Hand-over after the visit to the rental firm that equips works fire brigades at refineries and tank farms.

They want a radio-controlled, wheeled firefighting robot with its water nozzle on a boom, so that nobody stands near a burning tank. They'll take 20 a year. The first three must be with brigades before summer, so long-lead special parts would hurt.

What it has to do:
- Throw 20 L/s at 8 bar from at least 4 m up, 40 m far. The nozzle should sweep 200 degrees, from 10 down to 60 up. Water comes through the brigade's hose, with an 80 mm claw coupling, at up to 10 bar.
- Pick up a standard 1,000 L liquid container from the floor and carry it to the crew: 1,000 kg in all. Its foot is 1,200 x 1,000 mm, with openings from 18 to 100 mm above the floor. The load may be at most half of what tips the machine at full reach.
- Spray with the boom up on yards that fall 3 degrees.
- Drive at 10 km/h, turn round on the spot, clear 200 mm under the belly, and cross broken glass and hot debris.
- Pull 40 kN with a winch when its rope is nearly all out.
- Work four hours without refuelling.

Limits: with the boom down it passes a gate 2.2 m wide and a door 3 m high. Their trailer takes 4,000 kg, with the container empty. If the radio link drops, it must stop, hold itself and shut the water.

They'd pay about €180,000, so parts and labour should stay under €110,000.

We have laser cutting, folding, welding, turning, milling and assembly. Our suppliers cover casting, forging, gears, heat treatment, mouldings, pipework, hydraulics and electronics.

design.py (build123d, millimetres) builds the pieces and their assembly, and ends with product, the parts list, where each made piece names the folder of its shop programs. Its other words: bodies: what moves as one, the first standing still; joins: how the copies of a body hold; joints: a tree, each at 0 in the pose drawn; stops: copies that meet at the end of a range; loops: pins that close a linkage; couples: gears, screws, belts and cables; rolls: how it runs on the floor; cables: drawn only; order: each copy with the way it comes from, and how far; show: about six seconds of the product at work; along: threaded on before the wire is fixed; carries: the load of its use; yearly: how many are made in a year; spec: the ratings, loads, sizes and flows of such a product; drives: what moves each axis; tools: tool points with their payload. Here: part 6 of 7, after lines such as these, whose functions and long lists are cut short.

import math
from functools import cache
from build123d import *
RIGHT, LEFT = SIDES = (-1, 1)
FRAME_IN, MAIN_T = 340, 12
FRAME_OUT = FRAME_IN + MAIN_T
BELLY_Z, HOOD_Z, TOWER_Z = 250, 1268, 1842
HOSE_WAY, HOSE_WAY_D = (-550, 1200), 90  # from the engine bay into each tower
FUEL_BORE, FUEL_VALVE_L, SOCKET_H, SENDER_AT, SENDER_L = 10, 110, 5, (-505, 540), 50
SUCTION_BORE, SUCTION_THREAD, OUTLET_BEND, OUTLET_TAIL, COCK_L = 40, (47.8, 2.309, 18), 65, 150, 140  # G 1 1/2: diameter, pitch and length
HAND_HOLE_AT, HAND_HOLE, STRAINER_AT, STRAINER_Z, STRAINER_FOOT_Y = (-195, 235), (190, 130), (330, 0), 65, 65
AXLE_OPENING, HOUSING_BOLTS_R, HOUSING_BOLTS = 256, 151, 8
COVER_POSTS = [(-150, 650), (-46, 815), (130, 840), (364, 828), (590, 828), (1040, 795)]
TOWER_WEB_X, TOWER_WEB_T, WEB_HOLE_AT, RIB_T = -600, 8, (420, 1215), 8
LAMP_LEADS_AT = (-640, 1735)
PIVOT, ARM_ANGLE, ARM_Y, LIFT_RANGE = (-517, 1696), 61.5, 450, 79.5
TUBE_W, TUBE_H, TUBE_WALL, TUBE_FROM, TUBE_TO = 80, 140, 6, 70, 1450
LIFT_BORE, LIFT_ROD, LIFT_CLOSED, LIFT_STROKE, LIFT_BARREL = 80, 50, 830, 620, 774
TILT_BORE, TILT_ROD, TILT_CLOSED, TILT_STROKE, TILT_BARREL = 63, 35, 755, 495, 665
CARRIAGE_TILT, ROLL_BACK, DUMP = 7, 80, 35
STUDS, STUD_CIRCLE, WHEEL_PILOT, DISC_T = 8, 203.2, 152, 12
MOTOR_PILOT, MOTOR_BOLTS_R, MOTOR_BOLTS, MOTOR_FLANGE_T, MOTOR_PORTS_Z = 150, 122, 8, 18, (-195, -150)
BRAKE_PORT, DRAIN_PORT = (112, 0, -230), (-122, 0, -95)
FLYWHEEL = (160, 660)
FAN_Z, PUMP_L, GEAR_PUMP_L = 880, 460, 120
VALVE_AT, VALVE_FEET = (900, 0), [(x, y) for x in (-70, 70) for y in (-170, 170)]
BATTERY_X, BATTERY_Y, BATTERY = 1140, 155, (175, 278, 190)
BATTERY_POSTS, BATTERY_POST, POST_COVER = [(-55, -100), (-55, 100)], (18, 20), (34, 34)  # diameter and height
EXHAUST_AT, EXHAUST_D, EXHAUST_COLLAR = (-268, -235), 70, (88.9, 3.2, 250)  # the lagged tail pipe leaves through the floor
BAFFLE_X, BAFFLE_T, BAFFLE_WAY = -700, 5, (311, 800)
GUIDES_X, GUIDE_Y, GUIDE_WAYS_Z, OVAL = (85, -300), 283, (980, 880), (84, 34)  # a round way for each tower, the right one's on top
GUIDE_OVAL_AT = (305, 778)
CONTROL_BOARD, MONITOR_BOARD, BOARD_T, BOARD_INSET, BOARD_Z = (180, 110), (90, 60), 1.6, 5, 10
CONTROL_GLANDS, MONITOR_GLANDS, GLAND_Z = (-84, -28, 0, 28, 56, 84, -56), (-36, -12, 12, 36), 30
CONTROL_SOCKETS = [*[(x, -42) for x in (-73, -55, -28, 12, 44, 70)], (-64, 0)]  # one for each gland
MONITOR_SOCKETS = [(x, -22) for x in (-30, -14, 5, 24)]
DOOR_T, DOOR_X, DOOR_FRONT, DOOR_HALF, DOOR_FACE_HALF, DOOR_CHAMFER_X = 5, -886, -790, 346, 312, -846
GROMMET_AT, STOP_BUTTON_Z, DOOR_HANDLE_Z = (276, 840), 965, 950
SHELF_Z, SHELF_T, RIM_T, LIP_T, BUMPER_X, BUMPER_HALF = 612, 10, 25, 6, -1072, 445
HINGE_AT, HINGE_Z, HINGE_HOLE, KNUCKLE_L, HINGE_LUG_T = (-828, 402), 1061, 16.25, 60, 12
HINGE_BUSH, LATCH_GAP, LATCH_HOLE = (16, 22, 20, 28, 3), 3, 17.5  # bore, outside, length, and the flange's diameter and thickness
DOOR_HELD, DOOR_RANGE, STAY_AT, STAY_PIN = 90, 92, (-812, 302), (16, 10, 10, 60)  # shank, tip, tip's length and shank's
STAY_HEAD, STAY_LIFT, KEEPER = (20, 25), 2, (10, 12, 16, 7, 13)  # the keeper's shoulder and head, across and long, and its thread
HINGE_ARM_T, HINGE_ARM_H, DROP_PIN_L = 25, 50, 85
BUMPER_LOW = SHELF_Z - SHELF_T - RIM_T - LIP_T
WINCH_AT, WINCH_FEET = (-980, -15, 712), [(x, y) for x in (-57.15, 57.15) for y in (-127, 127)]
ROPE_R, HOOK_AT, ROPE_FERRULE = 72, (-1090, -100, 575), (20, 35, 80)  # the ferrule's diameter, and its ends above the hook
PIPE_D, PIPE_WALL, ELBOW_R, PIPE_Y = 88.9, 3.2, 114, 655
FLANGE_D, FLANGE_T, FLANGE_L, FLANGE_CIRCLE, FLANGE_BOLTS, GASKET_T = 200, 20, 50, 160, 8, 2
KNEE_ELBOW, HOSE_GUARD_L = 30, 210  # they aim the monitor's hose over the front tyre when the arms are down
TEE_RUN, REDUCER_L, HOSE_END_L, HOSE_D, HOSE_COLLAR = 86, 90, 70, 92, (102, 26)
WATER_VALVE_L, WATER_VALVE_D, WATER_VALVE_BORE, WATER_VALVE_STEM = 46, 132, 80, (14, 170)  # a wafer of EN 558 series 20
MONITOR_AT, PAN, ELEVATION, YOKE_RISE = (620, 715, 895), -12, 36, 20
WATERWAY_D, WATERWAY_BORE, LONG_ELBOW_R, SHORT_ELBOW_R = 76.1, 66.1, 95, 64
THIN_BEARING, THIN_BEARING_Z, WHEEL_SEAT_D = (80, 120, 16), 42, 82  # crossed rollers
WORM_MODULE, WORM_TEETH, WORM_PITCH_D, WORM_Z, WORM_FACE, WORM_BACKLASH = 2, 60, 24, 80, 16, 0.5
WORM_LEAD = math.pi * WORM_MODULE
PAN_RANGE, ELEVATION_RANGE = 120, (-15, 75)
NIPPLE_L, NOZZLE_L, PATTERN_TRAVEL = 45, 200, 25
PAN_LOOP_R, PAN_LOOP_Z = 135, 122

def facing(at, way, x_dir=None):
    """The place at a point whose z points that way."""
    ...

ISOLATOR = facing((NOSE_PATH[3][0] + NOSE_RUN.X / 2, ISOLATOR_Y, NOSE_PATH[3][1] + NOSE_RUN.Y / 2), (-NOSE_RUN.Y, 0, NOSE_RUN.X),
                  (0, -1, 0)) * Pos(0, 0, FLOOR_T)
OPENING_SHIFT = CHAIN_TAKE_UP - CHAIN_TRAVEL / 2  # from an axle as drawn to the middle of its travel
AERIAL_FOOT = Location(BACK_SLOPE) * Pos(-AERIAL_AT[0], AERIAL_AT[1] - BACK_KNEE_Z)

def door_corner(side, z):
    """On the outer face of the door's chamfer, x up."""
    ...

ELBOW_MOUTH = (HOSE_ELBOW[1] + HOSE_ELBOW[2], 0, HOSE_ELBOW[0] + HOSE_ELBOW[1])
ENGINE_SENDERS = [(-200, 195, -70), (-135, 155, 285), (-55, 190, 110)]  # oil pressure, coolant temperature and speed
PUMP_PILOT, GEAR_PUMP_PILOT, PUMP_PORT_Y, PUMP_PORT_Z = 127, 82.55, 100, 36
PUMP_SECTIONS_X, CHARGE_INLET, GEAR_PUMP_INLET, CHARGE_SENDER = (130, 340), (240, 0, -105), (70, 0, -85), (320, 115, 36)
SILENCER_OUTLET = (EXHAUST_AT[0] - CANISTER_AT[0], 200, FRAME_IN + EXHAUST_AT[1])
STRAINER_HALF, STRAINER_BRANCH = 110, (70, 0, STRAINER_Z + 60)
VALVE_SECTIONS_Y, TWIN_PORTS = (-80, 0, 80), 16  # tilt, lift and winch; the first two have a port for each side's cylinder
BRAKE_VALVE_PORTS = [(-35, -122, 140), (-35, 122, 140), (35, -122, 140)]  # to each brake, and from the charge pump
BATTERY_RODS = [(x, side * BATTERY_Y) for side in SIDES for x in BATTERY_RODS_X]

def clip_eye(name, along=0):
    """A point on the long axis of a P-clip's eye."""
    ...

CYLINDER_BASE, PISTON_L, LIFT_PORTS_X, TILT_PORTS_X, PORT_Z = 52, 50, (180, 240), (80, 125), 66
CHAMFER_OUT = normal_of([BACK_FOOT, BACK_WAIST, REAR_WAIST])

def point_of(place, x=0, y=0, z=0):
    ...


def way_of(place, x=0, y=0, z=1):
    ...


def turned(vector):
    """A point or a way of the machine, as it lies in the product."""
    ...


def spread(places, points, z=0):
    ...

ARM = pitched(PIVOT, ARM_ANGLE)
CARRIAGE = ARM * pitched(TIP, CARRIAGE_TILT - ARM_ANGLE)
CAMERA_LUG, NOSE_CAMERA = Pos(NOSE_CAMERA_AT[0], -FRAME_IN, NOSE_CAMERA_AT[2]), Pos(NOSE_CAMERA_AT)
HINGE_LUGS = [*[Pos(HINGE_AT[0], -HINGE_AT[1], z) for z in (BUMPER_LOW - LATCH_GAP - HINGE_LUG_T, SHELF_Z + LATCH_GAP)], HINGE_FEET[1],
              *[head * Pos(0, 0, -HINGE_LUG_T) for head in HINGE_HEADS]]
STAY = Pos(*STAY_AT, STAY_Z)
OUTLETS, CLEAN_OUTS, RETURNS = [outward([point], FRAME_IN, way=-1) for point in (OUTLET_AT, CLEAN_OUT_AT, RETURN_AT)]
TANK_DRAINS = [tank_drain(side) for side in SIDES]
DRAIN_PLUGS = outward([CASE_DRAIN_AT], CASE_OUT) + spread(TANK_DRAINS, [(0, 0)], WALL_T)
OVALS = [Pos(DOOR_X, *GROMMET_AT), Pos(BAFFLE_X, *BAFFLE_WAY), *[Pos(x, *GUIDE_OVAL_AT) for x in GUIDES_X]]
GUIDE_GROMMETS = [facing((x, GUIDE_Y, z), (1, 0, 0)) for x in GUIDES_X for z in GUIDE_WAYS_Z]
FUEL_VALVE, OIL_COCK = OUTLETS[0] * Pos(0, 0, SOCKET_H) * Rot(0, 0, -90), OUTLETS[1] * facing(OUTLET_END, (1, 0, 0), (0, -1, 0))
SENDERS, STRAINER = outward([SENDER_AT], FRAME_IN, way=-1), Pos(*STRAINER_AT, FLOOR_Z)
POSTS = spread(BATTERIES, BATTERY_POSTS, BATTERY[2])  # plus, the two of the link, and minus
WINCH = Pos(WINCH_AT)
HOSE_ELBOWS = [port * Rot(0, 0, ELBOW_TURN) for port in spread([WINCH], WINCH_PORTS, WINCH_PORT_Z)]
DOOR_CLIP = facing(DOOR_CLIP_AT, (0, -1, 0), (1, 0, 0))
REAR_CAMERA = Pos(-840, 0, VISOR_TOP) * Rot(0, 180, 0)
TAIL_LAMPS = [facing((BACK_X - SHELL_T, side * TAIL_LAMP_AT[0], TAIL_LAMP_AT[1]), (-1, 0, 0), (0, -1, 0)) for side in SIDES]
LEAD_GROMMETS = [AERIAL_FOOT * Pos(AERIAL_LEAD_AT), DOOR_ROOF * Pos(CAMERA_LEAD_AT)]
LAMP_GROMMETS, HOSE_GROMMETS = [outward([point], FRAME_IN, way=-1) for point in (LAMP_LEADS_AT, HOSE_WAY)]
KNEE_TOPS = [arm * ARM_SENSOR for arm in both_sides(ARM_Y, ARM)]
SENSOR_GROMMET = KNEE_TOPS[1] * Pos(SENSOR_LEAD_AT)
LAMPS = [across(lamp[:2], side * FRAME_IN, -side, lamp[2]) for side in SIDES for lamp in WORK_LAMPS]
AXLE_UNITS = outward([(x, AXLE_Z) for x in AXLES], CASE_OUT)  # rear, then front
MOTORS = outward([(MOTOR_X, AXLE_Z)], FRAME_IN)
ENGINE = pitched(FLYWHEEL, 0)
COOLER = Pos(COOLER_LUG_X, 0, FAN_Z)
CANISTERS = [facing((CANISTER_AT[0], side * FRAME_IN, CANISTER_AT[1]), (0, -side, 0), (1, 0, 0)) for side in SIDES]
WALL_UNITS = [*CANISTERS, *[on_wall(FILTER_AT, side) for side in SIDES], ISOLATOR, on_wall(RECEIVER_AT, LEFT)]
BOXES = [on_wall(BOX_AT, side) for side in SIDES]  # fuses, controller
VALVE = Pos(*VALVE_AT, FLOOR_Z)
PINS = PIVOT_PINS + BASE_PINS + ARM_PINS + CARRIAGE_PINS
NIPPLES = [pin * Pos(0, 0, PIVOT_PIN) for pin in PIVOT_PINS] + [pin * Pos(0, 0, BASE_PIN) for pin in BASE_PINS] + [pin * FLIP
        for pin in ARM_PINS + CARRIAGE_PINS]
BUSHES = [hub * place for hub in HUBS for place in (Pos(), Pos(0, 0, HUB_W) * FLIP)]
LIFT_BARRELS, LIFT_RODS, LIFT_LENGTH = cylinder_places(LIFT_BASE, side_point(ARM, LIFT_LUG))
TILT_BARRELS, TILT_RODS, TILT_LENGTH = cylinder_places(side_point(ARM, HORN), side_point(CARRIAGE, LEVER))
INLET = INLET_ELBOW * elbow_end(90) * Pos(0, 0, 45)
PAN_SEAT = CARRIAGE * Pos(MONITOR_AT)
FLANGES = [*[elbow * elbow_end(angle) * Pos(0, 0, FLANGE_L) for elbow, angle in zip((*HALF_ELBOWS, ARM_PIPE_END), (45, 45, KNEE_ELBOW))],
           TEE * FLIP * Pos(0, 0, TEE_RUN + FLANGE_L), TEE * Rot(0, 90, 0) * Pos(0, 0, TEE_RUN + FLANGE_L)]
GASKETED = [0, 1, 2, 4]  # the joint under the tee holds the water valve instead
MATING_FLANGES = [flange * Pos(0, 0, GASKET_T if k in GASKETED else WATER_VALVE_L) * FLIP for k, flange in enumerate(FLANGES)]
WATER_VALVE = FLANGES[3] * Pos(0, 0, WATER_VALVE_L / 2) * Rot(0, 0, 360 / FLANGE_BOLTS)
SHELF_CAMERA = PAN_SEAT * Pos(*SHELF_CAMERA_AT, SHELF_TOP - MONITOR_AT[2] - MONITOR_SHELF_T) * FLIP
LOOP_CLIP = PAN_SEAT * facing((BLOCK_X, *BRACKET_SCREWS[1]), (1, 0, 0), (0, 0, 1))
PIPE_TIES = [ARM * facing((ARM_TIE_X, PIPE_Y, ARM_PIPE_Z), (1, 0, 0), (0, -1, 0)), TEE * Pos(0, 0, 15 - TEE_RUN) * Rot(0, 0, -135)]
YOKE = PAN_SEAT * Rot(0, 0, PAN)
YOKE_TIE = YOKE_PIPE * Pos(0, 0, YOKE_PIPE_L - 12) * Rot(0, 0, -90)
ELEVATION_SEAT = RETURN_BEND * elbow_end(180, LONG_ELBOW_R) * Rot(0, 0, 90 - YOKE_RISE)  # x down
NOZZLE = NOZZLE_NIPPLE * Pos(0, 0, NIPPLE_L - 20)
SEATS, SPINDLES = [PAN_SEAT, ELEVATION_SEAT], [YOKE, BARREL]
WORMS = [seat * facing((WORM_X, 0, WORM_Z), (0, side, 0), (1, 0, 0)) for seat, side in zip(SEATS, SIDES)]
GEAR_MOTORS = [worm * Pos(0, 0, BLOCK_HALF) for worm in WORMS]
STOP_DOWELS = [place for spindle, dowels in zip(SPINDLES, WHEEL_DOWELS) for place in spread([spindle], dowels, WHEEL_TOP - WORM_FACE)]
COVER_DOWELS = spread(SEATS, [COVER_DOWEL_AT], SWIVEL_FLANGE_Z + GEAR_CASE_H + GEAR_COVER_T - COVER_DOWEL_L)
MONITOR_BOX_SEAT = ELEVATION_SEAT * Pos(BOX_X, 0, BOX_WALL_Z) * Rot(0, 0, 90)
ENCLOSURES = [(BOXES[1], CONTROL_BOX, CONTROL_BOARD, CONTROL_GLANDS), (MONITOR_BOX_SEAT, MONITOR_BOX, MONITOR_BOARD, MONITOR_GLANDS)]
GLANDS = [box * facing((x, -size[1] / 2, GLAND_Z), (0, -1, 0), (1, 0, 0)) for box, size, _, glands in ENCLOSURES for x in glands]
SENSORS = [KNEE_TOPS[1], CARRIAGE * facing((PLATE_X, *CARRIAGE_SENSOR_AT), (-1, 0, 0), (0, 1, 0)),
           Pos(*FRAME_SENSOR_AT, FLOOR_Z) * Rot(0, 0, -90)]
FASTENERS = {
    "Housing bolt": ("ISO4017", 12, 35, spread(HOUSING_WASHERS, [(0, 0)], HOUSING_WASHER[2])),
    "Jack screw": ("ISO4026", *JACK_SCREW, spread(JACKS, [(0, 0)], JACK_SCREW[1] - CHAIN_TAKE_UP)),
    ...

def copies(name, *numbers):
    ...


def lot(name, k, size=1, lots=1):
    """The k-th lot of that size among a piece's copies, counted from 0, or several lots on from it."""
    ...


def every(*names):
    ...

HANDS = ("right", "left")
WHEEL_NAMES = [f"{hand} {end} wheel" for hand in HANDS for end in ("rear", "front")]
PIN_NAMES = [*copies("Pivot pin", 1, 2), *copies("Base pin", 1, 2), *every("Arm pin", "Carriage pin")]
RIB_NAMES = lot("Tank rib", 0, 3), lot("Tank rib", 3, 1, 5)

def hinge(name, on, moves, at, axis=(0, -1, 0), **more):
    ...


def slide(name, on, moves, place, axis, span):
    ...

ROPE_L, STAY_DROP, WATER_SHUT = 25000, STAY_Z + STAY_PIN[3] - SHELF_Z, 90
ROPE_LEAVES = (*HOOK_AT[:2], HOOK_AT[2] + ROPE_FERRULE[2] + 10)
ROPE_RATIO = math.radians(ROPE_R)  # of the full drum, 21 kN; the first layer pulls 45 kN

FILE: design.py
# With the arms down the level forks lie 46 to 81 above the floor, in the middle of a pallet's opening.
JOINTS = [
    *[hinge(f"{hand} drive", "frame", f"{hand} drive", point_of(motor), (0, 1, 0)) for hand, motor in zip(HANDS, MOTORS)],
    *[hinge(wheel, "frame", wheel, point_of(unit), (0, 1, 0)) for wheel, unit in zip(WHEEL_NAMES, AXLE_UNITS)],
    hinge("lift", "frame", "arm", point_of(ARM, 0, -ARM_Y), range=[-LIFT_RANGE, 0]),
    hinge("tilt", "arm", "carriage", point_of(CARRIAGE, 0, -ARM_Y), range=[-DUMP, ROLL_BACK]),
    hinge("pan", "carriage", "yoke", point_of(PAN_SEAT, 0, 0, THIN_BEARING_Z), way_of(PAN_SEAT), range=[-PAN_RANGE - PAN, PAN_RANGE - PAN]),
    hinge("elevation", "yoke", "nozzle", point_of(ELEVATION_SEAT, 0, 0, THIN_BEARING_Z), way_of(ELEVATION_SEAT),
          range=[end - ELEVATION for end in ELEVATION_RANGE]),
    slide("pattern", "nozzle", "sleeve", NOZZLE, (0, 0, 1), [-PATTERN_TRAVEL, 0]),
    hinge("water", "carriage", "valve disc", point_of(WATER_VALVE), way_of(WATER_VALVE, 1, 0, 0), range=[0, WATER_SHUT]),
    *[hinge(f"{axis} worm", on, f"{axis} worm", point_of(worm), way_of(seat, 0, 1, 0))
      for axis, on, worm, seat in zip(("pan", "elevation"), ("carriage", "yoke"), WORMS, SEATS)],
    slide("drop pin", "frame", "drop pin", HINGE_LUGS[1], (0, 0, 1), [0, DROP_PIN_L + 5]) | {"comes_out": True},
    hinge("door", "frame", "door", (*HINGE_AT, SHELF_Z), (0, 0, -1), range=[0, DOOR_RANGE], after={"drop pin": DROP_PIN_L + 5}, holds_by="hand"),
    slide("stay pin", "door", "stay pin", STAY, (0, 0, 1), [-STAY_DROP, STAY_LIFT]) | {"after": {"door": DOOR_HELD}, "holds_by": "hand"},
    hinge("winch", "door", "drum", WINCH_AT, range=[0, ROPE_L / ROPE_RATIO]),
    {"name": "rope", "type": "cord", "on": "door", "moves": "hook", "at": turned(ROPE_LEAVES), "axis": (0, 0, -1),
     "range": [0, ROPE_L]},
]
# The monitor's encoders are absolute, so nothing moves at power-up; its dowels only back up the controller's limits.
STOPS = [{"joint": "door", "at": DOOR_RANGE, "between": ["Stay pin-1", "Door quadrant-1"]},
         {"joint": "stay pin", "at": -STAY_DROP, "between": ["Stay pin-1", "Bumper shelf-1"]},
         {"joint": "stay pin", "at": STAY_LIFT, "between": ["Stay pin-1", "Stay keeper-1"]},
         *[{"joint": axis, "at": end - drawn, "between": [dowel, f"Cover dowel-{k + 1}"]}
           for k, (axis, ends, drawn) in enumerate((("pan", (-PAN_RANGE, PAN_RANGE), PAN), ("elevation", ELEVATION_RANGE, ELEVATION)))
           for end, dowel in zip(ends, lot("Wheel dowel", k, 2))]]
LOOPS = []
for axis, base, end, barrels, rods, shortest, stroke in (("lift", "frame", "arm", LIFT_BARRELS, LIFT_RODS, LIFT_CLOSED - LIFT_LENGTH, LIFT_STROKE),
                                                         ("tilt", "arm", "carriage", TILT_BARRELS, TILT_RODS, TILT_CLOSED - TILT_LENGTH,
                                                          TILT_STROKE)):
    for hand, barrel, ram in zip(HANDS, barrels, rods):
        name = f"{hand} {axis}"
        JOINTS += [hinge(f"{name} barrel", base, f"{name} barrel", point_of(barrel)),
                   slide(f"{name} rod", f"{name} barrel", f"{name} rod", barrel, (1, 0, 0), [shortest, shortest + stroke])]
        LOOPS.append({"between": [f"{name} rod", end], "at": turned(point_of(ram)), "axis": turned((0, 1, 0))})

COUPLES = [
    *[{"follows": wheel, "drive": f"{HANDS[k // 2]} drive", "between": [f"Wheel sprocket-{k + 1}", f"Drive sprocket-{k // 2 + 1}"],
       "belt": f"Chain-{k + 1}"} for k, wheel in enumerate(WHEEL_NAMES)],
    *[{"follows": f"{axis} worm", "drive": axis, "ratio": -WORM_TEETH, "between": [f"Worm-{n}", f"Worm wheel-{n}"]}
      for n, axis in enumerate(("pan", "elevation"), 1)],
    {"follows": "rope", "drive": "winch", "ratio": ROPE_RATIO, "drum": "Winch drum-1"},
]

# The engine turns the pumps inside their housings, so each oil drive begins at its motor or cylinder
# Wheel motors: 560 cm3 at 250 and 350 bar, 96 L/min. The worms pass 40% of their motors' torque, and lock themselves.
# Lift and tilt: 210 bar and 67 L/min, rated at the shortest lever, peak at the longest; lift gives 1.5 times its load or more at every angle.
# Each is driven by a pair of cylinders, of which the right one is named, and its brake is their load-holding valves
DRIVES = [
    *[{"joint": f"{hand} drive", "by": [f"Drive motor-{n}", f"Drive shaft-{n}"], "rated": 2020, "peak": 2840, "speed": 965, "brake": True}
      for n, hand in enumerate(HANDS, 1)],
    {"joint": "lift", "by": ["Lift barrel-1", "Lift rod-1"], "rated": 57000, "peak": 112000, "speed": 14.5, "brake": True},
    {"joint": "tilt", "by": ["Tilt barrel-1", "Tilt rod-1"], "rated": 13500, "peak": 25000, "speed": 40, "brake": True},
    *[{"joint": axis, "by": [f"Gear motor-{n}", f"Gear motor shaft-{n}"], "rated": 1.6 * WORM_TEETH * 0.4, "peak": 2.4 * WORM_TEETH * 0.4,
       "speed": 240 * 6 / WORM_TEETH} for n, axis in enumerate(("pan", "elevation"), 1)],
    {"joint": "pattern", "by": ["Nozzle-1", "Nozzle sleeve-1"], "rated": 250, "peak": 400, "speed": 10},
    {"joint": "water", "by": ["Water valve-1", "Valve disc-1"], "rated": 40, "peak": 40, "speed": 18},
    {"joint": "winch", "by": ["Winch frame-1", "Winch drum-1"], "rated": 1500, "peak": 1800, "speed": 180, "brake": True},
]


def on(body, *points, place=Pos()):
    return [[body, point_of(place, *point)] for point in points]


def port(body, point, way, place=Pos()):
    """Where a cable ends or must pass, with the way that it runs there."""
    return [[body, point_of(place, *point), way_of(place, *way)]]


def cable(d, finish, *parts):
    return {"d": d, "finish": finish, "through": [[body, *map(turned, vectors)] for part in parts for body, *vectors in part]}


def hose(d, *parts):
    return cable(d, "black rubber", *parts)


def lead(d, *parts):
    return cable(d, "black plastic", *parts)


SOCKETS = spread([BOXES[1]], CONTROL_SOCKETS, BOARD_Z + 12) + spread([MONITOR_BOX_SEAT], MONITOR_SOCKETS, BOARD_Z + 12)


def gland(body, n):
    """From the keyed plug in a board's socket out through its gland."""
    return on(body, (0, 0, 0), place=SOCKETS[n - 1]) + port(body, (0, 0, -6), (0, 0, 1), GLANDS[n - 1]) + port(body, (0, 0, 28), (0, 0, 1),
            GLANDS[n - 1])


def backward(points):
    return [[body, point, *[tuple(-Vector(way)) for way in ways]] for body, point, *ways in points[::-1]]


def trunk(corners, radius):
    """Where a bundle enters and leaves each bend of its route. Each place's z runs along it, and its x starts upward."""
    points, upward = [Vector(corner) for corner in corners], Vector(0, 0, 1)
    ways = [(b - a).normalized() for a, b in zip(points, points[1:])]
    places = [facing(points[0], ways[0], upward)]
    for point, before, after in zip(points[1:], ways, ways[1:]):
        angle = before.get_angle(after)
        setback = radius * math.tan(math.radians(angle / 2))
        places.append(facing(point - before * setback, before, upward))
        upward = upward.rotate(Axis((0, 0, 0), before.cross(after)), angle)
        places.append(facing(point + after * setback, after, upward))
    return places + [facing(points[-1], ways[-1], upward)]


# Each tower's four hoses lie in a square, with its leads round them. The right tower's cross high up, behind the heat shield.
HOSE_LANE, LEAD_LANE, TRUNK_BEND = 11, 27, 105
TRUNK_CORNERS = [[*[(-420, y, z) for y, z in ((GUIDE_Y, GUIDE_WAYS_Z[0]), (GUIDE_Y, HOSE_WAY[1]), (150, HOSE_WAY[1]))], (HOSE_WAY[0], -200, HOSE_WAY[1])],
                 [(-470, GUIDE_Y, GUIDE_WAYS_Z[1]), (HOSE_WAY[0], 225, HOSE_WAY[1])]]
TRUNKS = [trunk([(GUIDES_X[0] + 20, GUIDE_Y, z), *corners, (HOSE_WAY[0], side * (FRAME_OUT + 3), HOSE_WAY[1])], TRUNK_BEND)
          for side, z, corners in zip(SIDES, GUIDE_WAYS_Z, TRUNK_CORNERS)]


def into_tower(side, up, aside):
    """Through the guides and a main plate's hose way; up and aside give the line's place in the bundle."""
    return [point for place in TRUNKS[side == LEFT] for point in port("frame", (up, aside, 0), (0, 0, 1), place)]


def through_web(side, aside):
    """From the hose way on to the back of a tower."""
    y, z = WEB_HOLE_AT
    return into_tower(side, -LEAD_LANE, aside) + port("frame", (TOWER_WEB_X - TOWER_WEB_T / 2, side * (y - 5), z - side * aside - 6), (-1, side * 0.3, 0))


def up_the_arm(side, rise, aside, up=0):
    """From the hose way up the tower through the points of rise, round the pivot and on inside the arm's tube."""
    lane = side * (ARM_Y + aside)
    return (on("frame", *[(x, side * y, z) for x, y, z in rise]) + port("arm", (-5, lane, -76 + up / 2), (1, 0, 0.3), ARM)
            + port("arm", (TUBE_FROM + 40, lane, -36 + up), (1, 0, 0.2), ARM) + port("arm", (TUBE_TO - 20, lane, up), (1, 0, 0), ARM))


def valve_port(section, end, twin=0):
    return port("frame", (30 * end, VALVE_SECTIONS_Y[section] + twin * TWIN_PORTS, 145), (0, 0, 1), VALVE)


def work_line(section, side, end):
    """From a tilt (0) or lift (1) port straight up, back under the deck and into a tower."""
    (_, (x, y, _), _), = start = valve_port(section, end, side)
    up, aside = SIDES[section] * HOSE_LANE, -side * end * HOSE_LANE
    level = GUIDE_WAYS_Z[side == LEFT] + 25 * SIDES[section] + 12 * end
    return (start + port("frame", (x, y, level - 110), (0, 0, 1)) + port("frame", (VALVE_AT[0] - 140, y + 25 + aside, level), (-1, 0.4, 0))
            + into_tower(side, up, aside))


def guided(aside, up):
    """Along the left wall through the oval grommets of the hose guides; aside and up keep the lines apart."""
    y, z = GUIDE_OVAL_AT
    return [point for x in GUIDES_X for point in port("frame", (x - BAFFLE_T / 2, y + aside, z + up), (-1, 0, 0))]


def to_the_tail(aside, up):
    """Through the guides and the baffle, past the cooler."""
    return guided(aside, up) + port("frame", (BAFFLE_X - BAFFLE_T / 2, BAFFLE_WAY[0] + aside, BAFFLE_WAY[1] + up), (-1, 0, 0))


def pan_loop(along, lead_in, n):
    """From its clip on the pan gear case once round the monitor's neck, and up into gland n. The turn lies free between clip and gland:
    it draws in and opens out as the monitor pans."""
    def turn(body, place, angles):
        return [point for angle in angles for point in port(body, (PAN_LOOP_R, 0, PAN_LOOP_Z + along + angle / 60), (0, 1, 0), place * Rot(0, 0, angle))]
    return (port("carriage", clip_eye("Loop clip", along), (0, -1, 0), LOOP_CLIP) + turn("carriage", PAN_SEAT, (45, 115))
            + turn("yoke", YOKE, (187, 255)) + on("yoke", *lead_in, place=YOKE) + backward(gland("yoke", n)))


def over_the_yoke(n, rise, aside):
    """From gland n up behind the monitor's box, and along the top of the yoke's pipe under its tie."""
    return gland("yoke", n) + on("yoke", *rise, place=YOKE) + port("yoke", (WATERWAY_D / 2 + 4.5, aside, 0), (0, 0, 1), YOKE_TIE)


BRAID, MONITOR_LEAD = "#b9b6ae paint", "#c8202a plastic"
GUARD_MOUTH, HOSE_SAG = -HOSE_END_L - HOSE_GUARD_L, [(330, 695, 90), (545, 710, 220)]
WATER_HOSES = [  # the water comes from the fire hose; the tank is a carried load, with no pipe to the monitor
    cable(92, BRAID, port("frame", (0, 0, -HOSE_END_L), (0, 0, -1), MATING_FLANGES[0]),
          on("frame", *[(x, PIPE_Y, z) for x, z in ((-1101, 1458), (-1190, 1590), (-1180, 1720), (-1090, 1825), (-940, 1865))]),
          on("arm", (-760, PIPE_Y, 1868)), port("arm", (0, 0, -HOSE_END_L), (0, 0, 1), MATING_FLANGES[1])),
    cable(92, BRAID, *[port("arm", (0, 0, z), (0, 0, -1), MATING_FLANGES[2]) for z in (-HOSE_END_L, GUARD_MOUTH)],
          on("arm", (130, -10, -590), place=MATING_FLANGES[2]), on("carriage", *HOSE_SAG, place=CARRIAGE),
          port("carriage", (0, 0, -HOSE_END_L), (0, 0, 1), MATING_FLANGES[3])),
    cable(84, "#a89676 paint", port("frame", (0, 0, 80), (0, 0, 1), INLET),
          on("frame", (-1260, PIPE_Y, 478), (-1510, PIPE_Y, 380), (-1850, PIPE_Y, 160)), port("frame", (-2300, PIPE_Y, 43), (-1, 0, 0))),
]

OIL_RETURN, FUEL_RETURN = [port("frame", (0, 0, 42), (0, 0, -1), nipple) for nipple in RETURNS[::-1]]
OIL_HOSES = [
    # Both pumps draw through the cock, the strainer and DN45 hose that lies below the oil's level: 92 L/min at 1 m/s.
    hose(58, port("frame", (0, 0, COCK_L - SUCTION_THREAD[2]), (0, 0, 1), OIL_COCK), on("frame", (-25, 215, 395), (85, 55, 350)),
         port("frame", (-STRAINER_HALF, 0, STRAINER_Z), (1, 0, 0), STRAINER)),
    hose(58, port("frame", (STRAINER_HALF, 0, STRAINER_Z), (1, 0, 0), STRAINER), on("frame", (615, 0, 400)),
         port("frame", GEAR_PUMP_INLET, (0, 0, 1), ENGINE * Pos(PUMP_L, 0, 0))),
    hose(36, port("frame", STRAINER_BRANCH, (0, 0, 1), STRAINER), port("frame", CHARGE_INLET, (0, 0, 1), ENGINE)),
    # Gear pump, valve block, return filter, cooler and tank
    hose(25, port("frame", (PUMP_L + 80, -56, 30), (0, -1, 0), ENGINE), on("frame", (750, -215, 625), (860, -280, 445)),
         port("frame", (0, -160, 90), (0, 1, 0), VALVE)),
    hose(28, port("frame", (0, 160, 90), (0, 1, 0), VALVE), on("frame", (855, 275, 420), (705, 265, 595), (515, 255, 740)),
         port("frame", (55, 0, 60), (-1, 0, 0), WALL_UNITS[3])),
    hose(28, port("frame", (-55, 0, 60), (-1, 0, 0), WALL_UNITS[3]), on("frame", (150, 280, 745), (65, 280, 690), (-150, 285, 625), (-450, 270, 625)),
         port("frame", (85, 262, -250), (-1, 0, 0), COOLER)),
    hose(28, port("frame", (85, 262, 240), (1, 0, 0), COOLER), on("frame", (-590, 240, 1095), (-575, 235, 1030)), OIL_RETURN),
    # Charge pressure to the brake valve, and the pump's case to the tank
    hose(12, port("frame", (PUMP_SECTIONS_X[1] - 40, -PUMP_PORT_Y, PUMP_PORT_Z), (0, -1, 0), ENGINE),
         on("frame", (560, -165, 660), (860, -140, 540)), port("frame", BRAKE_VALVE_PORTS[2], (0, 0, -1), VALVE)),
    hose(16, port("frame", (PUMP_SECTIONS_X[0] + 40, PUMP_PORT_Y, PUMP_PORT_Z), (0, 1, 0), ENGINE), on("frame", (290, 205, 760), (200, 275, 810)),
         guided(0, 27), on("frame", (-465, 255, 810), (-565, 210, 900)), OIL_RETURN),
]
# Slack for the swing of the lift cylinders and of the door, and the runs of the other hoses
LIFT_LOOPS = [(-550, 465, 1225), (-585, 490, 1355), (-515, 470, 1420)], [(-545, 440, 1280), (-570, 375, 1460), (-495, 390, 1505)]
TILT_RISES = [(-565, 455, 1255), (-585, 460, 1425), (-545, 460, 1525)], [(-575, 435, 1260), (-580, 435, 1420), (-545, 430, 1530)]
MOTOR_LOOPS = [[[(295, -205, 565), (315, -200, 450)], [(265, -225, 640), (290, -230, 455)]],
               [[(435, 245, 655), (310, 205, 505)], [(445, 270, 680), (325, 245, 490)]]]
WINCH_RUNS = [(840, 125, 635), (605, 210, 800), (300, 310, 825)], [(885, 125, 655), (600, 205, 820), (295, 275, 830)]
DOOR_LOOPS = [(-815, 265, 675), (-805, 150, 700), (-780, 170, 805)], [(-830, 235, 705), (-810, 135, 750), (-780, 180, 850)]
for k, (hand, side) in enumerate(zip(HANDS, SIDES)):
    pump_x = FLYWHEEL[0] + PUMP_SECTIONS_X[k] + 40
    OIL_HOSES += [  # each motor's brake release and leak oil
        hose(12, port("frame", BRAKE_VALVE_PORTS[k], (0, 0, 1), VALVE), on("frame", (810, side * 116, 465)),
             port("frame", BRAKE_PORT, (-1, 0, 0), MOTORS[k])),
        hose(12, port("frame", DRAIN_PORT, (-1, 0, 0), MOTORS[k]), on("frame", (400, side * 220, 465), (390, side * 90, 490)),
             port("frame", (PUMP_SECTIONS_X[k], side * 20, -100), (0, 0, 1), ENGINE))]
    for end in SIDES:  # the two lines of each motor and cylinder
        OIL_HOSES += [
            hose(24, port("frame", (pump_x, side * PUMP_PORT_Y, FLYWHEEL[1] + PUMP_PORT_Z * end), (0, side, 0)),
                 on("frame", *MOTOR_LOOPS[k][end > 0]), port("frame", (-134, 0, MOTOR_PORTS_Z[end > 0]), (1, 0, 0), MOTORS[k])),
            # Each cylinder has its own pair of DN12 hoses: 33.5 L/min at 4.4 m/s, and 55 L/min at 7.2 m/s from a piston's side.
            hose(21, work_line(1, side, end), on("frame", *[(x, side * y, z) for x, y, z in LIFT_LOOPS[end > 0]]),
                 port(f"{hand} lift barrel", (LIFT_PORTS_X[end > 0], 0, PORT_Z), (-1, 0, -1), LIFT_BARRELS[k])),
            hose(21, work_line(0, side, end), up_the_arm(side, TILT_RISES[end > 0], -18 * end),
                 on("arm", *[(x, side * (ARM_Y - 18 * end), z)
                             for x, z in ((1700, 90), (1795, 180), (1825, 295), (1930, 328), (2020, 272 + 6 * end))], place=ARM),
                 port(f"{hand} tilt barrel", (TILT_PORTS_X[end > 0], 0, PORT_Z), (2, 0, -1), TILT_BARRELS[k]))]
for end in SIDES:
    OIL_HOSES.append(cable(18, "#d9b514 rubber", valve_port(2, end), on("frame", *WINCH_RUNS[end > 0]),
                           to_the_tail(0, 10 * end - 14), on("door", *DOOR_LOOPS[end > 0]),
                           port("door", (DOOR_X, GROMMET_AT[0], GROMMET_AT[1] + 15 * end), (-1, -0.15, 0)),
                           port("door", ELBOW_MOUTH, (-1, 0, 0), HOSE_ELBOWS[end > 0])))

ENGINE_HOSES = [
    hose(16, port("frame", (0, 0, FUEL_VALVE_L), (0, 0, 1), FUEL_VALVE),
         on("frame", (-460, -150, 405), (-335, -105, 390), (-225, -65, 350), (0, -110, 325), (120, -250, 425), (135, -295, 685)),
         port("frame", (55, 0, 60), (-1, 0, 0), WALL_UNITS[2])),  # fuel
    hose(14, port("frame", (-55, 0, 60), (-1, 0, 0), WALL_UNITS[2]), on("frame", (410, -200, 830), (260, 0, 840), (100, 150, 880)),
         port("frame", (-380, 170, 170), (-1, 0, 0), ENGINE)),
    hose(10, port("frame", (-600, 170, 200), (-1, 0, 0), ENGINE), on("frame", (-535, 150, 950), (-572, 0, 1040), (-590, -190, 1000)),
         FUEL_RETURN),
    hose(30, port("frame", (85, -262, 240), (1, 0, 0), COOLER), on("frame", (-590, -190, 1115)),
         port("frame", (-660, -122, 390), (0.3, 1, 0), ENGINE)),  # coolant
    hose(30, port("frame", (85, -262, -250), (1, 0, 0), COOLER), on("frame", (-550, -235, 640)), port("frame", (-650, -160, 0), (0, 1, 0), ENGINE)),
    hose(45, port("frame", (200, -105, 105), (1, 0, 0), CANISTERS[1]), on("frame", (95, 200, 1070)),
         port("frame", (-170, 165, 360), (-1, 0, 0), ENGINE)),  # air
    cable(45, "grey steel", port("frame", (-170, -165, 360), (1, 0, 0), ENGINE), on("frame", (95, -200, 1070)),
          port("frame", (200, 105, 105), (-1, 0, 0), CANISTERS[0])),  # exhaust
    cable(EXHAUST_D, "#cfc8b8 paint", port("frame", SILENCER_OUTLET, (0, 1, 0), CANISTERS[0]),
          port("frame", (*EXHAUST_AT, BELLY_Z), (0, 0, -1))),  # a 50 mm pipe in 10 mm of lagging, with the right wall to itself
]

# A lead that branches is drawn as several from one plug, and its cores are not drawn
# Supply: two 12 V 74 Ah batteries in series, with a 300 A fuse in their link, charged by the 55 A alternator; minus is on the engine and frame.
#   24 V, 250 A: batteries > isolator > starter (35 mm2). The alternator charges through a 70 A fuse in the fuse box (16 mm2).
#   24 V, 40 A: isolator > fuse box > receiver. The receiver's safety relays, in series with the stop button's contacts, hold the contactor,
#     so the radio's stop key or a lost link drops it too. It feeds the engine's fuel solenoid, the fuel valve on the tank and, through a 15 A fuse,
#     the control board's J1 (two cores of 0.75 mm2 a pole; 12 A at most, as opposed coils never work together).
#   Coils, 24 V, 0.8 A each: control board Q1-Q4 > J4 > four pump coils (wheel drives); Q5-Q11 > J5, J6 > lift, tilt and winch coils and the brake valve.
#     Their plus comes through the high-side switch Q12, which the processor opens when U4 reads a current that it didn't ask for; D13 clamps that input.
#     Unpowered, the wheel and winch brakes close, and the load-holding valves, the fuel valve and the water valve shut.
#   Logic, 3.3 V: each board's own converter U3 (9 to 72 V in, 0.6 A out), behind its load-dump diode D1. CAN goes from J3 to the receiver,
#     and with 24 V from J2 (F1, 7.5 A) to the three inclinometers, the water valve's actuator and the monitor board.
#   Senders > control board J8: engine oil pressure, coolant temperature and speed, charge pressure, oil temperature and fuel level.
#     The two tanks' 0.5 to 4.5 V are divided to 0.3 to 3.1 V for the processor.
#     All go to the operator by radio. Past its limit each gives a warning; heat halves the pumps' stroke, and lost pressure stops the engine.
#   Starter solenoid, throttle, lamps and the three cameras: fused relays in the fuse box, switched over CAN.
#   Monitor, 24 V, 5 A (0.75 mm2, through the left arm): monitor board U4, U5, U6 > pan, elevation and pattern motors, 3.5 A peak each;
#     their absolute encoders return in the same cables. After a stop the water stays shut until the operator opens it.
STARTER, HARNESS_SPUR = (-215, 195, 80), (185, 572, 365)
TERMINALS = [[point for z in (BATTERY_POST[1], POST_COVER[1]) for point in port("frame", (0, 0, z), (0, 0, 1), post)] for post in POSTS]
FROM_FUSES = port("frame", (0, -80, 30), (0, -1, 0), BOXES[0]) + on("frame", (845, -265, 595), (825, 70, 635), (740, 150, 780))
FROM_SENDERS = gland("frame", 7) + on("frame", (770, 290, 575), (690, 225, 690))
TO_THE_RIGHT = FROM_FUSES + on("frame", (590, 215, 915))
HARNESS = (gland("frame", 1) + on("frame", (765, 230, 570), (700, 160, 740), (555, 170, 850)) + into_tower(LEFT, -4, -LEAD_LANE)
           + up_the_arm(LEFT, [(-575, 410, 1265), (-590, 420, 1430), (-555, 435, 1555)], 0, 20)
           + on("arm", (1850, ARM_Y, -40), (2130, ARM_Y, -430), (2265, ARM_Y, -580), (2335, ARM_Y, -640), (2412, ARM_Y, -600), place=ARM)
           + on("carriage", (-45, 530, 135), (90, 560, 260), HARNESS_SPUR, (232, 575, 560), (300, 625, 680), (450, 630, 750), place=CARRIAGE))
WIRING = [
    lead(12, TERMINALS[1], on("frame", (BATTERY_X - 55, 0, 548)), backward(TERMINALS[2])),
    lead(12, TERMINALS[3], on("frame", (1060, 250, 555), (960, 215, 575), (600, 140, 590), (250, 150, 590)),
         port("frame", (-14, 150, -100), (-1, 0, 0), ENGINE)),
    cable(12, "red plastic", TERMINALS[0], on("frame", (1120, -290, 555), (1270, -265, 500)), port("frame", (16, -48, 25), (0, 1, 0), ISOLATOR)),
    cable(12, "red plastic", port("frame", (-16, -48, 25), (0, -1, 0), ISOLATOR),
          on("frame", (1215, -160, 510), (1000, -150, 560), (600, -110, 555), (270, -90, 540), (200, 120, 560), (175, 160, 760), (60, 190, 830)),
          port("frame", STARTER, (0, 0, -1), ENGINE)),
    cable(8, "red plastic", port("frame", (70, -80, 30), (0, -1, 0), BOXES[0]), on("frame", (800, -240, 590), (755, 90, 735), (600, 195, 895)),
          into_tower(RIGHT, -LEAD_LANE, -15)[:-3], on("frame", (-560, -130, 1160), (-570, -285, 1100), (-515, -305, 895)),
          port("frame", (-660, -242, 170), (0, 1, 0), ENGINE)),
    cable(8, "red plastic", port("frame", (-16, -48, 25), (0, -1, 0), ISOLATOR), on("frame", (1215, -180, 510), (1000, -230, 540), (830, -300, 560)),
          port("frame", (70, -80, 30), (0, 1, 0), BOXES[0])),
    lead(10, gland("frame", 6), on("frame", (935, 240, 530), (980, 0, 570), (935, -250, 565)), port("frame", (-70, -80, 30), (0, 1, 0), BOXES[0])),
    lead(8, gland("frame", 5), on("frame", (930, 285, 515), (1035, 180, 410)), port("frame", (115, 80, 70), (-1, 0, 0), VALVE)),
    *[lead(6, port("frame", (end * 115, a, 70), (end, 0, 0), VALVE), on("frame", (end * 138, (a + b) / 2, 100), place=VALVE),
           port("frame", (end * 115, b, 70), (-end, 0, 0), VALVE))
      for end in SIDES for a, b in zip(VALVE_SECTIONS_Y, VALVE_SECTIONS_Y[1:])],
    lead(8, gland("frame", 4), on("frame", (850, 250, 520), (750, 150, 420)), port("frame", (-115, 80, 70), (1, 0, 0), VALVE)),
    lead(8, gland("frame", 3), on("frame", (815, 255, 570), (690, 170, 740)), port("frame", (PUMP_SECTIONS_X[1], 105, 112), (0, -1, 0), ENGINE)),
    *[lead(6, port("frame", (PUMP_SECTIONS_X[1], side * 105, 112), (0, side, 0), ENGINE), on("frame", (395, side * 140, 790)),
           port("frame", (PUMP_SECTIONS_X[0], side * 105, 112), (0, -side, 0), ENGINE)) for side in SIDES],
    lead(6, port("frame", (PUMP_SECTIONS_X[1], 105, 112), (0, 1, 0), ENGINE), on("frame", (495, 140, 810), (510, 0, 850), (525, -135, 825)),
         port("frame", (PUMP_SECTIONS_X[1], -105, 112), (0, 1, 0), ENGINE)),
    lead(7, gland("frame", 2), on("frame", (750, 322, 555), (590, 314, 620)), port("frame", (22, -76, 26), (0, 1, 0), WALL_UNITS[5])),
    lead(6, port("frame", (-22, -76, 26), (0, -1, 0), WALL_UNITS[5]), on("frame", (465, 310, 660), (405, 320, 740), (330, 315, 850)), through_web(LEFT, -5),
         on("frame", (-690, 400, 1260)), port("frame", (0, 0, -3), (0, 0, 1), LEAD_GROMMETS[0]),
         port("frame", (0, -25, 34), (0, 1, 0), AERIAL_FOOT)),
    lead(6, FROM_FUSES[:1], on("frame", (930, -270, 600), (1020, -235, 800)), port("frame", (-35, 0, 42), (1, 0, 0), NOSE_CAMERA)),
    lead(9, FROM_FUSES[:3], on("frame", (680, 200, 640), (570, 300, 630)),
         port("frame", (0, -76, 26), (0, 1, 0), WALL_UNITS[5])),  # supply, stop relays, CAN and video
    lead(7, FROM_FUSES, on("frame", (560, 150, 820), (100, 175, 900)), port("frame", (-380, 170, 205), (-1, 0, 0), ENGINE)),  # fuel solenoid and throttle
    lead(6, FROM_FUSES, on("frame", (560, 150, 820), (100, 205, 850), (10, 210, 800)), port("frame", (-160, 195, 80), (0, 0, -1), ENGINE)),  # starter solenoid
    lead(6, TO_THE_RIGHT, into_tower(RIGHT, -LEAD_LANE, -8)[:-3], on("frame", (-560, -130, 1190), (-545, -265, 1090), (-535, -265, 700)),
         port("frame", (34, 0, 50), (-1, 0, 0), FUEL_VALVE)),
    # The senders of the pump, the engine and the two tanks
    lead(5, FROM_SENDERS, on("frame", (540, 170, 720)), port("frame", CHARGE_SENDER, (0, -1, 0), ENGINE)),
    *[lead(5, FROM_SENDERS, on("frame", (515, 205, 810), (195, 245, 795), way), port("frame", sender, (0, -1, 0), ENGINE))
      for sender, way in zip(ENGINE_SENDERS, ((40, 250, 610), (70, 205, 930), (130, 230, 775)))],
    lead(5, FROM_SENDERS, on("frame", (490, 235, 825), (250, 305, 830)), guided(0, 11), on("frame", (-440, 270, 700), (-500, 245, 580)),
         port("frame", (0, 0, SENDER_L), (0, 0, -1), SENDERS[1])),
    lead(5, FROM_SENDERS, on("frame", (550, 240, 895)), into_tower(RIGHT, -LEAD_LANE, -2)[:-3],
         on("frame", (-565, -135, 1200), (-555, -285, 1095), (-550, -255, 680), (-505, -250, 580)), port("frame", (0, 0, SENDER_L), (0, 0, -1), SENDERS[0])),
    # Round the door's hinge to the stop button, and to the rear camera's clip: 390 of lead, where the open door needs 320
    lead(6, FROM_FUSES, on("frame", (560, 210, 855), (255, 295, 830)), to_the_tail(-8, 11), on("frame", (-790, 280, 860)),
         on("door", (-800, 190, 930), (-815, 225, 990)), port("door", (0, 0, -DOOR_T - 40), (0, 0, 1), door_corner(LEFT, STOP_BUTTON_Z))),

    lead(6, FROM_FUSES, on("frame", (555, 225, 845), (260, 305, 825)), to_the_tail(8, 11), on("frame", (-780, 280, 830)),
         on("door", (-780, 205, 895), (-785, 290, 975)),
         port("door", clip_eye("Door clip"), (0, 1, 0), DOOR_CLIP), on("door", (-795, 285, 1110), (-795, 150, 1155), (-805, 15, 1175)),
         port("door", (0, 0, -3), (0, 0, 1), LEAD_GROMMETS[1]), port("door", (-13, 0, 70), (0.3, 0, -1), REAR_CAMERA)),
    # Power and CAN for the monitor, with a spur to each inclinometer and to the water valve
    lead(10, HARNESS, on("carriage", (605, 585, 865), (715, 565, 935), (740, 610, 1000), place=CARRIAGE),
         pan_loop(5, [(60, -130, 130), (120, -105, 130)], 8)),
    lead(5, port("arm", (0, 36, 13), (0, 1, 0), SENSORS[0]), on("arm", (-30, 52, 30), (-68, 18, 34), place=SENSORS[0]),
         port("arm", (0, 0, -3), (0, 0, -1), SENSOR_GROMMET),
         on("arm", (2160, ARM_Y, -466), place=ARM)),
    lead(5, port("carriage", (0, 36, 13), (0, 1, 0), SENSORS[1]),
         on("carriage", (140, 260, -85), (95, 350, -30), (45, 355, 115), (100, 362, 325), (150, ARM_Y, 348), HARNESS_SPUR, place=CARRIAGE)),
    lead(5, gland("frame", 1), on("frame", (790, 312, 480), (870, 300, 340)), port("frame", (0, 36, 13), (0, -1, 0), SENSORS[2])),
    lead(6, HARNESS, on("carriage", (620, 640, 760), (810, 655, 690), place=CARRIAGE),
         port("carriage", (WATER_VALVE_STEM[1] + 65, 0, -55), (0, 0, 1), WATER_VALVE)),
    # Both leads have over 800 free in the pan loop, which draws in to 95 from the axis at one stop and opens to 200 at the other.
    cable(9, MONITOR_LEAD, port("carriage", (0, 0, 128), (0, 0, 1), GEAR_MOTORS[0]),
          on("carriage", (100, -235, 60), (150, -190, 30), (115, -105, 90), place=PAN_SEAT), pan_loop(-5, [(75, -135, 120), (145, -110, 125)], 9)),
    cable(9, MONITOR_LEAD, over_the_yoke(10, [(185, -135, 120), (155, -200, 180), (75, -130, 295), (10, 30, 305)], -4.5),
          on("yoke", (60, 310, 300), (250, 320, 300), (415, 190, 240), place=YOKE),
          port("yoke", (0, 0, 128), (0, 0, -1), GEAR_MOTORS[1])),
    cable(9, MONITOR_LEAD, over_the_yoke(11, [(215, -145, 115), (185, -210, 190), (95, -135, 300), (40, -5, 320)], 4.5),
          on("yoke", (40, 245, 305), (70, 190, 400), (90, 50, 390), place=YOKE),
          port("nozzle", (-74, 0, 0), (0, 0, 1), NOZZLE)),
    # The monitor's camera: out of the knee and along the water hose
    lead(6, FROM_FUSES, on("frame", (560, 165, 865)), into_tower(LEFT, 6, -LEAD_LANE),
         up_the_arm(LEFT, [(-555, 395, 1265), (-590, 370, 1440), (-560, 425, 1575)], 10, 22),
         on("arm", (1760, 450, 80), (1850, 465, 180), (1825, 495, 260), (1735, 550, 150), (1745, 565, 40), place=ARM),
         port("arm", (PIPE_D / 2 + 3, 0, 0), (0, 0, 1), PIPE_TIES[0]),
         on("arm", (1920, 590, 5), (2010, 540, -20), (2130, 590, -90), (2280, 590, -175), (2470, 608, -430), place=ARM),
         on("carriage", *[(x, y - 52, z) for x, y, z in HOSE_SAG], (605, 650, 400), (602, 607, 520), (604, 612, 605), place=CARRIAGE),
         port("carriage", (PIPE_D / 2 + 3, 0, 0), (0, 0, 1), PIPE_TIES[1]), on("carriage", (640, 655, 780), (700, 720, 860), place=CARRIAGE),
         port("carriage", (-35, 0, 42), (1, 0, 0), SHELF_CAMERA)),
]
for k, side in enumerate(SIDES):
    lamp_hole = port("frame", (LAMP_LEADS_AT[0], side * (FRAME_IN + MAIN_T / 2), LAMP_LEADS_AT[1]), (0, -side, 0))
    to_the_lamps = (TO_THE_RIGHT, FROM_FUSES + on("frame", (560, 230, 840)))[k] + through_web(side, 5)
    WIRING.append(lead(6, to_the_lamps, port("frame", (0, 0, 0), (0, 0, 1), TAIL_LAMPS[k])))
    WIRING += [lead(6, to_the_lamps, on("frame", (-660, side * 410, 1300), (-640, side * 380, 1680)),
                    lamp_hole, port("frame", (5, 0, 75), (1, 0, 0), lamp)) for lamp in LAMPS[2 * k:2 * k + 2]]

ROPES = [
    cable(9, "zinc steel", port("door", (-ROPE_R - 9, HOOK_AT[1] - WINCH_AT[1], 20), (-0.4, 0, -1), WINCH),
          port("door", ROPE_LEAVES, (-0.1, 0, -1)), port("hook", (*HOOK_AT[:2], HOOK_AT[2] + ROPE_FERRULE[2]), (0, 0, -1))),
    cable(8, "zinc steel", on("frame", (HINGE_AT[0], -HINGE_AT[1] - 19, SHELF_Z + LATCH_GAP + 44), (-850, -462, 600), (-852, -466, 350), (-835, -455, 330),
                              (-822, -445, 380), (-805, -425, BUMPER_LOW - LATCH_GAP - HINGE_LUG_T))),  # the drop pin's chain, without its links
]
CABLES = WATER_HOSES + OIL_HOSES + ENGINE_HOSES + WIRING + ROPES


UP, DOWN, AHEAD, BEHIND = (0, 0, 1), (0, 0, -1), (1, 0, 0), (-1, 0, 0)


def put(names, way=None, travel=0, path=(), **more):
    moves = {"path": [turned(move) for move in path]} if path else {"from": turned(way), "travel": travel} if way else {}
    return {"put": [names] if isinstance(names, str) else names, **moves, **more}


def one_by_one(names, way, travel):
    return [put(name, way, travel) for name in names]


def group(name, *steps):
    return {"group": name, "steps": list(steps)}


def along_z(name, places, travel, numbers=None):
    """Steps that bring copies in against their own z, or along it with a negative travel."""
    return [put(f"{name}-{n}", way_of(places[n - 1], z=math.copysign(1, travel)), abs(travel)) for n in numbers or range(1, len(places) + 1)]


def fasten(name, k=0, size=None, then=()):
    """Steps for all fasteners of a name, or for the k-th lot of that size; then: further legs of the way out of a closed room."""
    _, d, length, places = FASTENERS[name]
    travel, size = (length or 2 * d) + 5, size or len(places)
    numbers = range(k * size + 1, (k + 1) * size + 1)
    return [put(f"{name}-{n}", path=[way_of(places[n - 1], z=travel), *then]) for n in numbers] if then else along_z(name, places, travel, numbers)


def tower_steps(k):
    n, out, inward = k + 1, (0, SIDES[k], 0), (0, -SIDES[k], 0)
    floor, back, lower, upper = [f"{HANDS[k].title()} {piece}-1" for piece in ("tank floor", "tower back", "lower shell", "upper shell")]
    return [*one_by_one([*lot("Lug", k, 2), *lot("Lug", k + 2, 2), *lot("Engine bracket", k, 2), *lot("Deck ledge", k, 2), f"Hose nipple-{n}",
                         f"Inner pivot boss-{n}", f"Long boss-{n}"], inward, 160),
            put(("Fuel outlet-1", "Oil outlet-1")[k], path=[(0, -300 * SIDES[k], 0), (0, 0, 1600)]),
            *one_by_one([f"Chain trough-{n}", f"Case top-{n}", f"Case wall-{n}"], out, 150),
            put([*lot("Cover post", k, len(COVER_POSTS)), *lot("Jack block", k, 2)], out, 150),
            *one_by_one([floor, back, *RIB_NAMES[k], f"Tank lid-{n}", f"Tower web-{n}", f"Tower cheek-{n}", f"Tower boss-{n}",
                         f"Outer pivot boss-{n}", f"Tower cap-{n}", lower, upper], out, 350),
            put(f"Filler-{n}", UP, 100), *along_z("Drain boss", TANK_DRAINS, 30, [n]),
            put([f"Tow eye-{n}", *lot("Hinge lug", 2 * k, 1, n + 1)], BEHIND, 100)]


def clean_out_steps(k):
    way_in = [(0, -200 * SIDES[k], 0), (0, 0, 1200)]
    return [put(f"Tank gasket-{k + 1}", path=way_in), put(f"Tank cover-{k + 1}", path=way_in), *fasten("Tank cover bolt", k, 6, way_in)]


def axle_steps(k):
    """Cups and seal are pressed into the bare housing; a tube pushes the outer cone home by its inner ring.

    With the chain on, the jack screw slides the housing out until the chain has its play, and the bolts are tightened.
    """
    n, out = k + 1, way_of(AXLE_UNITS[k])
    inward = way_of(AXLE_UNITS[k], z=-1)
    return [group(f"housing {n}", put(f"Axle housing-{n}"), put(f"Bearing cup-{2 * n - 1}", inward, 40),
                  *one_by_one([f"Bearing cup-{2 * n}", f"Bearing cone-{2 * n}", f"Axle seal-{n}"], out, 60)),
            group(f"axle {n}", put(f"Axle-{n}"), put(f"Hub-{n}", out, 60), put(lot("Wheel stud", k, STUDS), out, 60),
                  *one_by_one([f"@housing {n}", f"Distance tube-{n}", f"Axle shim-{n}"], inward, 360),
                  *one_by_one([f"Bearing cone-{2 * n - 1}", f"Axle spacer-{n}", f"Wheel sprocket-{n}", f"End washer-{n}"], inward, 120),
                  *fasten("Axle bolt", k, 1)),
            put(f"@axle {n}", path=[way_of(AXLE_UNITS[k], z=12), (SIDES[k % 2] * OPENING_SHIFT, 0, 0), way_of(AXLE_UNITS[k], z=290)]),
            put(lot("Housing washer", k, HOUSING_BOLTS), out, 20), *fasten("Housing bolt", k, HOUSING_BOLTS), *fasten("Jack screw", k, 1)]


def drive_steps(k):
    n, out = k + 1, (0, SIDES[k], 0)
    return [put([f"Drive motor-{n}", f"Drive shaft-{n}"], path=[(0, -120 * SIDES[k], 0), (0, 0, 1000)]),
            *fasten("Motor bolt", k, MOTOR_BOLTS, [(0, -245 * SIDES[k], 0), (0, 0, 900)]),
            *one_by_one([f"Drive sprocket-{n}", f"Motor washer-{n}"], out, 150), *fasten("Sprocket bolt", k, 1), *axle_steps(2 * k),
            *axle_steps(2 * k + 1),
            *[put(chain, in_place="threaded") for chain in lot("Chain", k, 2)],  # rolled on by turning the hub, and closed in the service opening
            *one_by_one([f"Service gasket-{n}", f"Service cover-{n}", f"Level plug-{n}", f"{HANDS[k].title()} side cover-1"], out, 150)]


def box_steps(k, name):
    seat, screws = ENCLOSURES[k][0], (fasten("Board screw")[:-4], fasten("Board screw")[-4:])
    first, count = (0, len(CONTROL_GLANDS)) if k == 0 else (len(CONTROL_GLANDS), len(MONITOR_GLANDS))
    return group(f"{name.lower()} box", put(f"{name} box-1"), *along_z("Gland", GLANDS, 20, range(first + 1, first + count + 1)),
                 put(f"{name} board-1", way_of(seat), 80), *screws[k],
                 put(f"{name} lid-1", way_of(seat), 20), *fasten("Lid screw", k, 4))


def boom_steps(k):
    n, out, inward = k + 1, (0, SIDES[k], 0), (0, -SIDES[k], 0)
    return group(f"{HANDS[k]} boom", put(f"Arm tube-{n}"), put([f"Root cheek-{2 * n - 1}", f"Knee cheek-{2 * n - 1}"], inward, 50),
                 *one_by_one([f"Knee back-{n}", f"Knee top-{n}", f"Knee belly-{n}"], out, 100),
                 put([f"Root cheek-{2 * n}", f"Knee cheek-{2 * n}"], out, 50),
                 put([*lot("Arm hub", k, 2), *lot("Arm boss", 2 * k + 1, 2), f"Arm stud-{n}", f"Tie-down ring-{n}", f"Knee lug-{n}"], out, 120),
                 put(lot("Arm boss", 2 * k, 2), inward, 50))


def pin_steps(*numbers):
    steps = []
    for n in numbers:
        back = way_of(PINS[n - 1], z=-1)
        steps += [group(f"pin {n}", put(PIN_NAMES[n - 1]), put(f"Pin flag-{n}", back, 20), *along_z("Grease nipple", NIPPLES, 20, [n])),
                  put(f"@pin {n}", back, 260), *fasten("Flag bolt", n - 1, 1)]
    return steps


def flange_steps(k, inboard_nuts=()):
    """A nut between the riser and the tower comes from behind and below."""
    way = way_of(FLANGES[k])
    nuts = [fasten("Flange nut", k * FLANGE_BOLTS + n, 1, [(-300, 0, -300)] * (n in inboard_nuts))[0] for n in range(FLANGE_BOLTS)]
    seal = lot("Flange gasket", GASKETED.index(k)) if k in GASKETED else ["Water valve-1", "Valve disc-1"]
    bolts = fasten("Flange bolt", GASKETED.index(k), FLANGE_BOLTS) if k in GASKETED else fasten("Wafer bolt")
    return [put(seal, way, 30), put(f"Hose end-{k + 1}" if k < 4 else "Blind flange-1", way, 30), *bolts, *nuts]


def dowel_groups(k):
    n = k + 1
    return [group(f"cover {n}", put(f"Gear cover-{n}"), *along_z("Cover dowel", COVER_DOWELS, 20, [n])),
            group(f"wheel {n}", put(f"Worm wheel-{n}"), *along_z("Wheel dowel", STOP_DOWELS, 20, [2 * n - 1, 2 * n]))]


def swivel_steps(k):
    """The gear, bearings and seals go over the spindle's free end."""
    n, below, motor_side = k + 1, way_of(SEATS[k], z=-1), way_of(WORMS[k])
    cap_side = way_of(WORMS[k], z=-1)
    return [put(f"Cover O ring-{n}", below, 100), put(f"@cover {n}", below, 100), put(f"Key-{n}", way_of(SPINDLES[k], 1, 0, 0), 10),
            put(f"@wheel {n}", below, 100), put(f"Gear case-{n}", below, 100), *fasten("Gear cover screw", k, 4),
            put([f"Swivel outer ring-{n}", f"Swivel inner ring-{n}"], below, 60),
            *one_by_one([f"Circlip-{n}", f"O ring-{2 * n}", f"O ring-{2 * n - 1}"], below, 40),
            put(f"Worm-{n}", motor_side, 130, lead=WORM_LEAD, at=turned(point_of(WORMS[k]))),
            *[put([f"Worm outer ring-{m}", f"Worm inner ring-{m}"], way, 30) for m, way in ((2 * n - 1, motor_side), (2 * n, cap_side))],
            put(f"Worm cap-{n}", cap_side, 20), put([f"Gear motor-{n}", f"Gear motor shaft-{n}"], motor_side, 30), *fasten("Worm screw", k, 8)]


def butt(name, place, way=1):
    return put(name, way_of(place, z=way), 30)


CARRIAGE_AHEAD, CARRIAGE_UP = way_of(CARRIAGE, 1, 0, 0), way_of(CARRIAGE)
ORDER = [
    # The frame weldment
    put("Main plate-1"), *one_by_one(["Floor-1", *every("Counterweight"), "Nose plate-1", "Tie tube-1", "Baffle-1", "Camera lug-1", "Main plate-2"],
                                     (0, 1, 0), 700), *tower_steps(0), *tower_steps(1), put(every("Hose guide"), (0, -1, 0), 100),
    put("Exhaust collar-1", UP, 100),
    *one_by_one(["Tail block-1", every("Tail gusset"), "Door quadrant-1", every("Tower stud")], BEHIND, 150),
    group("riser", put("Riser pipe-1"), put(copies("Riser bracket", 1, 2), tuple(-CHAMFER_OUT), 40), put("Inlet elbow-1", DOWN, 30),
          butt(["Inlet coupling-1", "Hose coupling-1"], INLET), put("Half elbow-1", UP, 30), butt("Flange-1", FLANGES[0])),
    put("@riser", tuple(CHAMFER_OUT), 60), put("Battery tray-1", path=[(0, 0, 10), (-200, 0, 0), (0, 0, 800)]),
    *along_z("Lamp grommet", LAMP_GROMMETS, 20), *along_z("Hose grommet", HOSE_GROMMETS, 20),
    put(copies("Web grommet", 1, 2), path=[(20, 0, 0), (400, 0, 100)]), put(lot("Grommet", 1, 1, len(OVALS) - 1), BEHIND, 20),
    *along_z("Guide grommet", GUIDE_GROMMETS, 20), put("Fuel valve-1", path=[(0, 200, 0), (0, 0, 1600)]), butt("Oil cock-1", OIL_COCK),
    put("Fuel sender-1", way_of(SENDERS[0]), 60), put("Oil sender-1", way_of(SENDERS[1]), 60),
    *clean_out_steps(0), *clean_out_steps(1), *along_z("Drain plug", DRAIN_PLUGS, 30),
    # Wheel drives
    *drive_steps(0), *drive_steps(1), *fasten("Service bolt"), *fasten("Side cover bolt"),
    # Arms and lift cylinders
    boom_steps(0), boom_steps(1),
    group("arms", put("@right boom"), *one_by_one(["Cross tube-1", "@left boom"], (0, 1, 0), 50), *one_by_one(["Step-1", "Step tread-1"], UP, 30),
          put(["Thick pad-1", *copies("Pipe pad", 1, 2)], (0, 1, 0), 30),
          *along_z("Bush", BUSHES, -60), butt("Sensor grommet-1", SENSOR_GROMMET), butt("Inclinometer-1", SENSORS[0]), *fasten("Sensor screw", 0, 2),
          *[butt(name, top) for n, top in enumerate(KNEE_TOPS, 1) for name in (f"Line clamp-{2 * n - 1}", f"Spare line-{n}", f"Line clamp-{2 * n}")],
          *fasten("Line screw")),
    put("@arms", way_of(ARM, 1, 0, 0), 300), *pin_steps(1, 2),
    *[put([f"Lift barrel-{n}", f"Lift rod-{n}"], (1, 0, 0.15), 450) for n in (1, 2)], *pin_steps(3, 4, 5, 7),
    # Engine bay
    put("Camera-1", path=[(-200, 0, 0), (0, 0, 400)]), *fasten("Camera bolt", 0, 1),
    put(lot("Battery rod", 0, len(BATTERY_RODS)), path=[(0, 0, 20), (-250, 0, 0), (0, 0, 900)]),
    put(copies("Battery", 1, 2), path=[(0, 0, 230), (-200, 0, 0), (0, 0, 700)]),
    *[put(names, path=[(0, 0, 30), (-250, 0, 0), (0, 0, 700)]) for names in (copies("Battery strap", 1, 2), [*lot("Post cover", 0, 3), "Link fuse-1"])],
    *fasten("Battery nut", then=[(0, 0, 20), (-250, 0, 0), (0, 0, 700)]),
    put("Inclinometer-3", UP, 900), *fasten("Sensor screw", 2, 2), put("Strainer-1", UP, 900), *fasten("Strainer bolt"),
    put("Valve block-1", UP, 900), *fasten("Valve bolt", then=[(0, 0, 900)]),
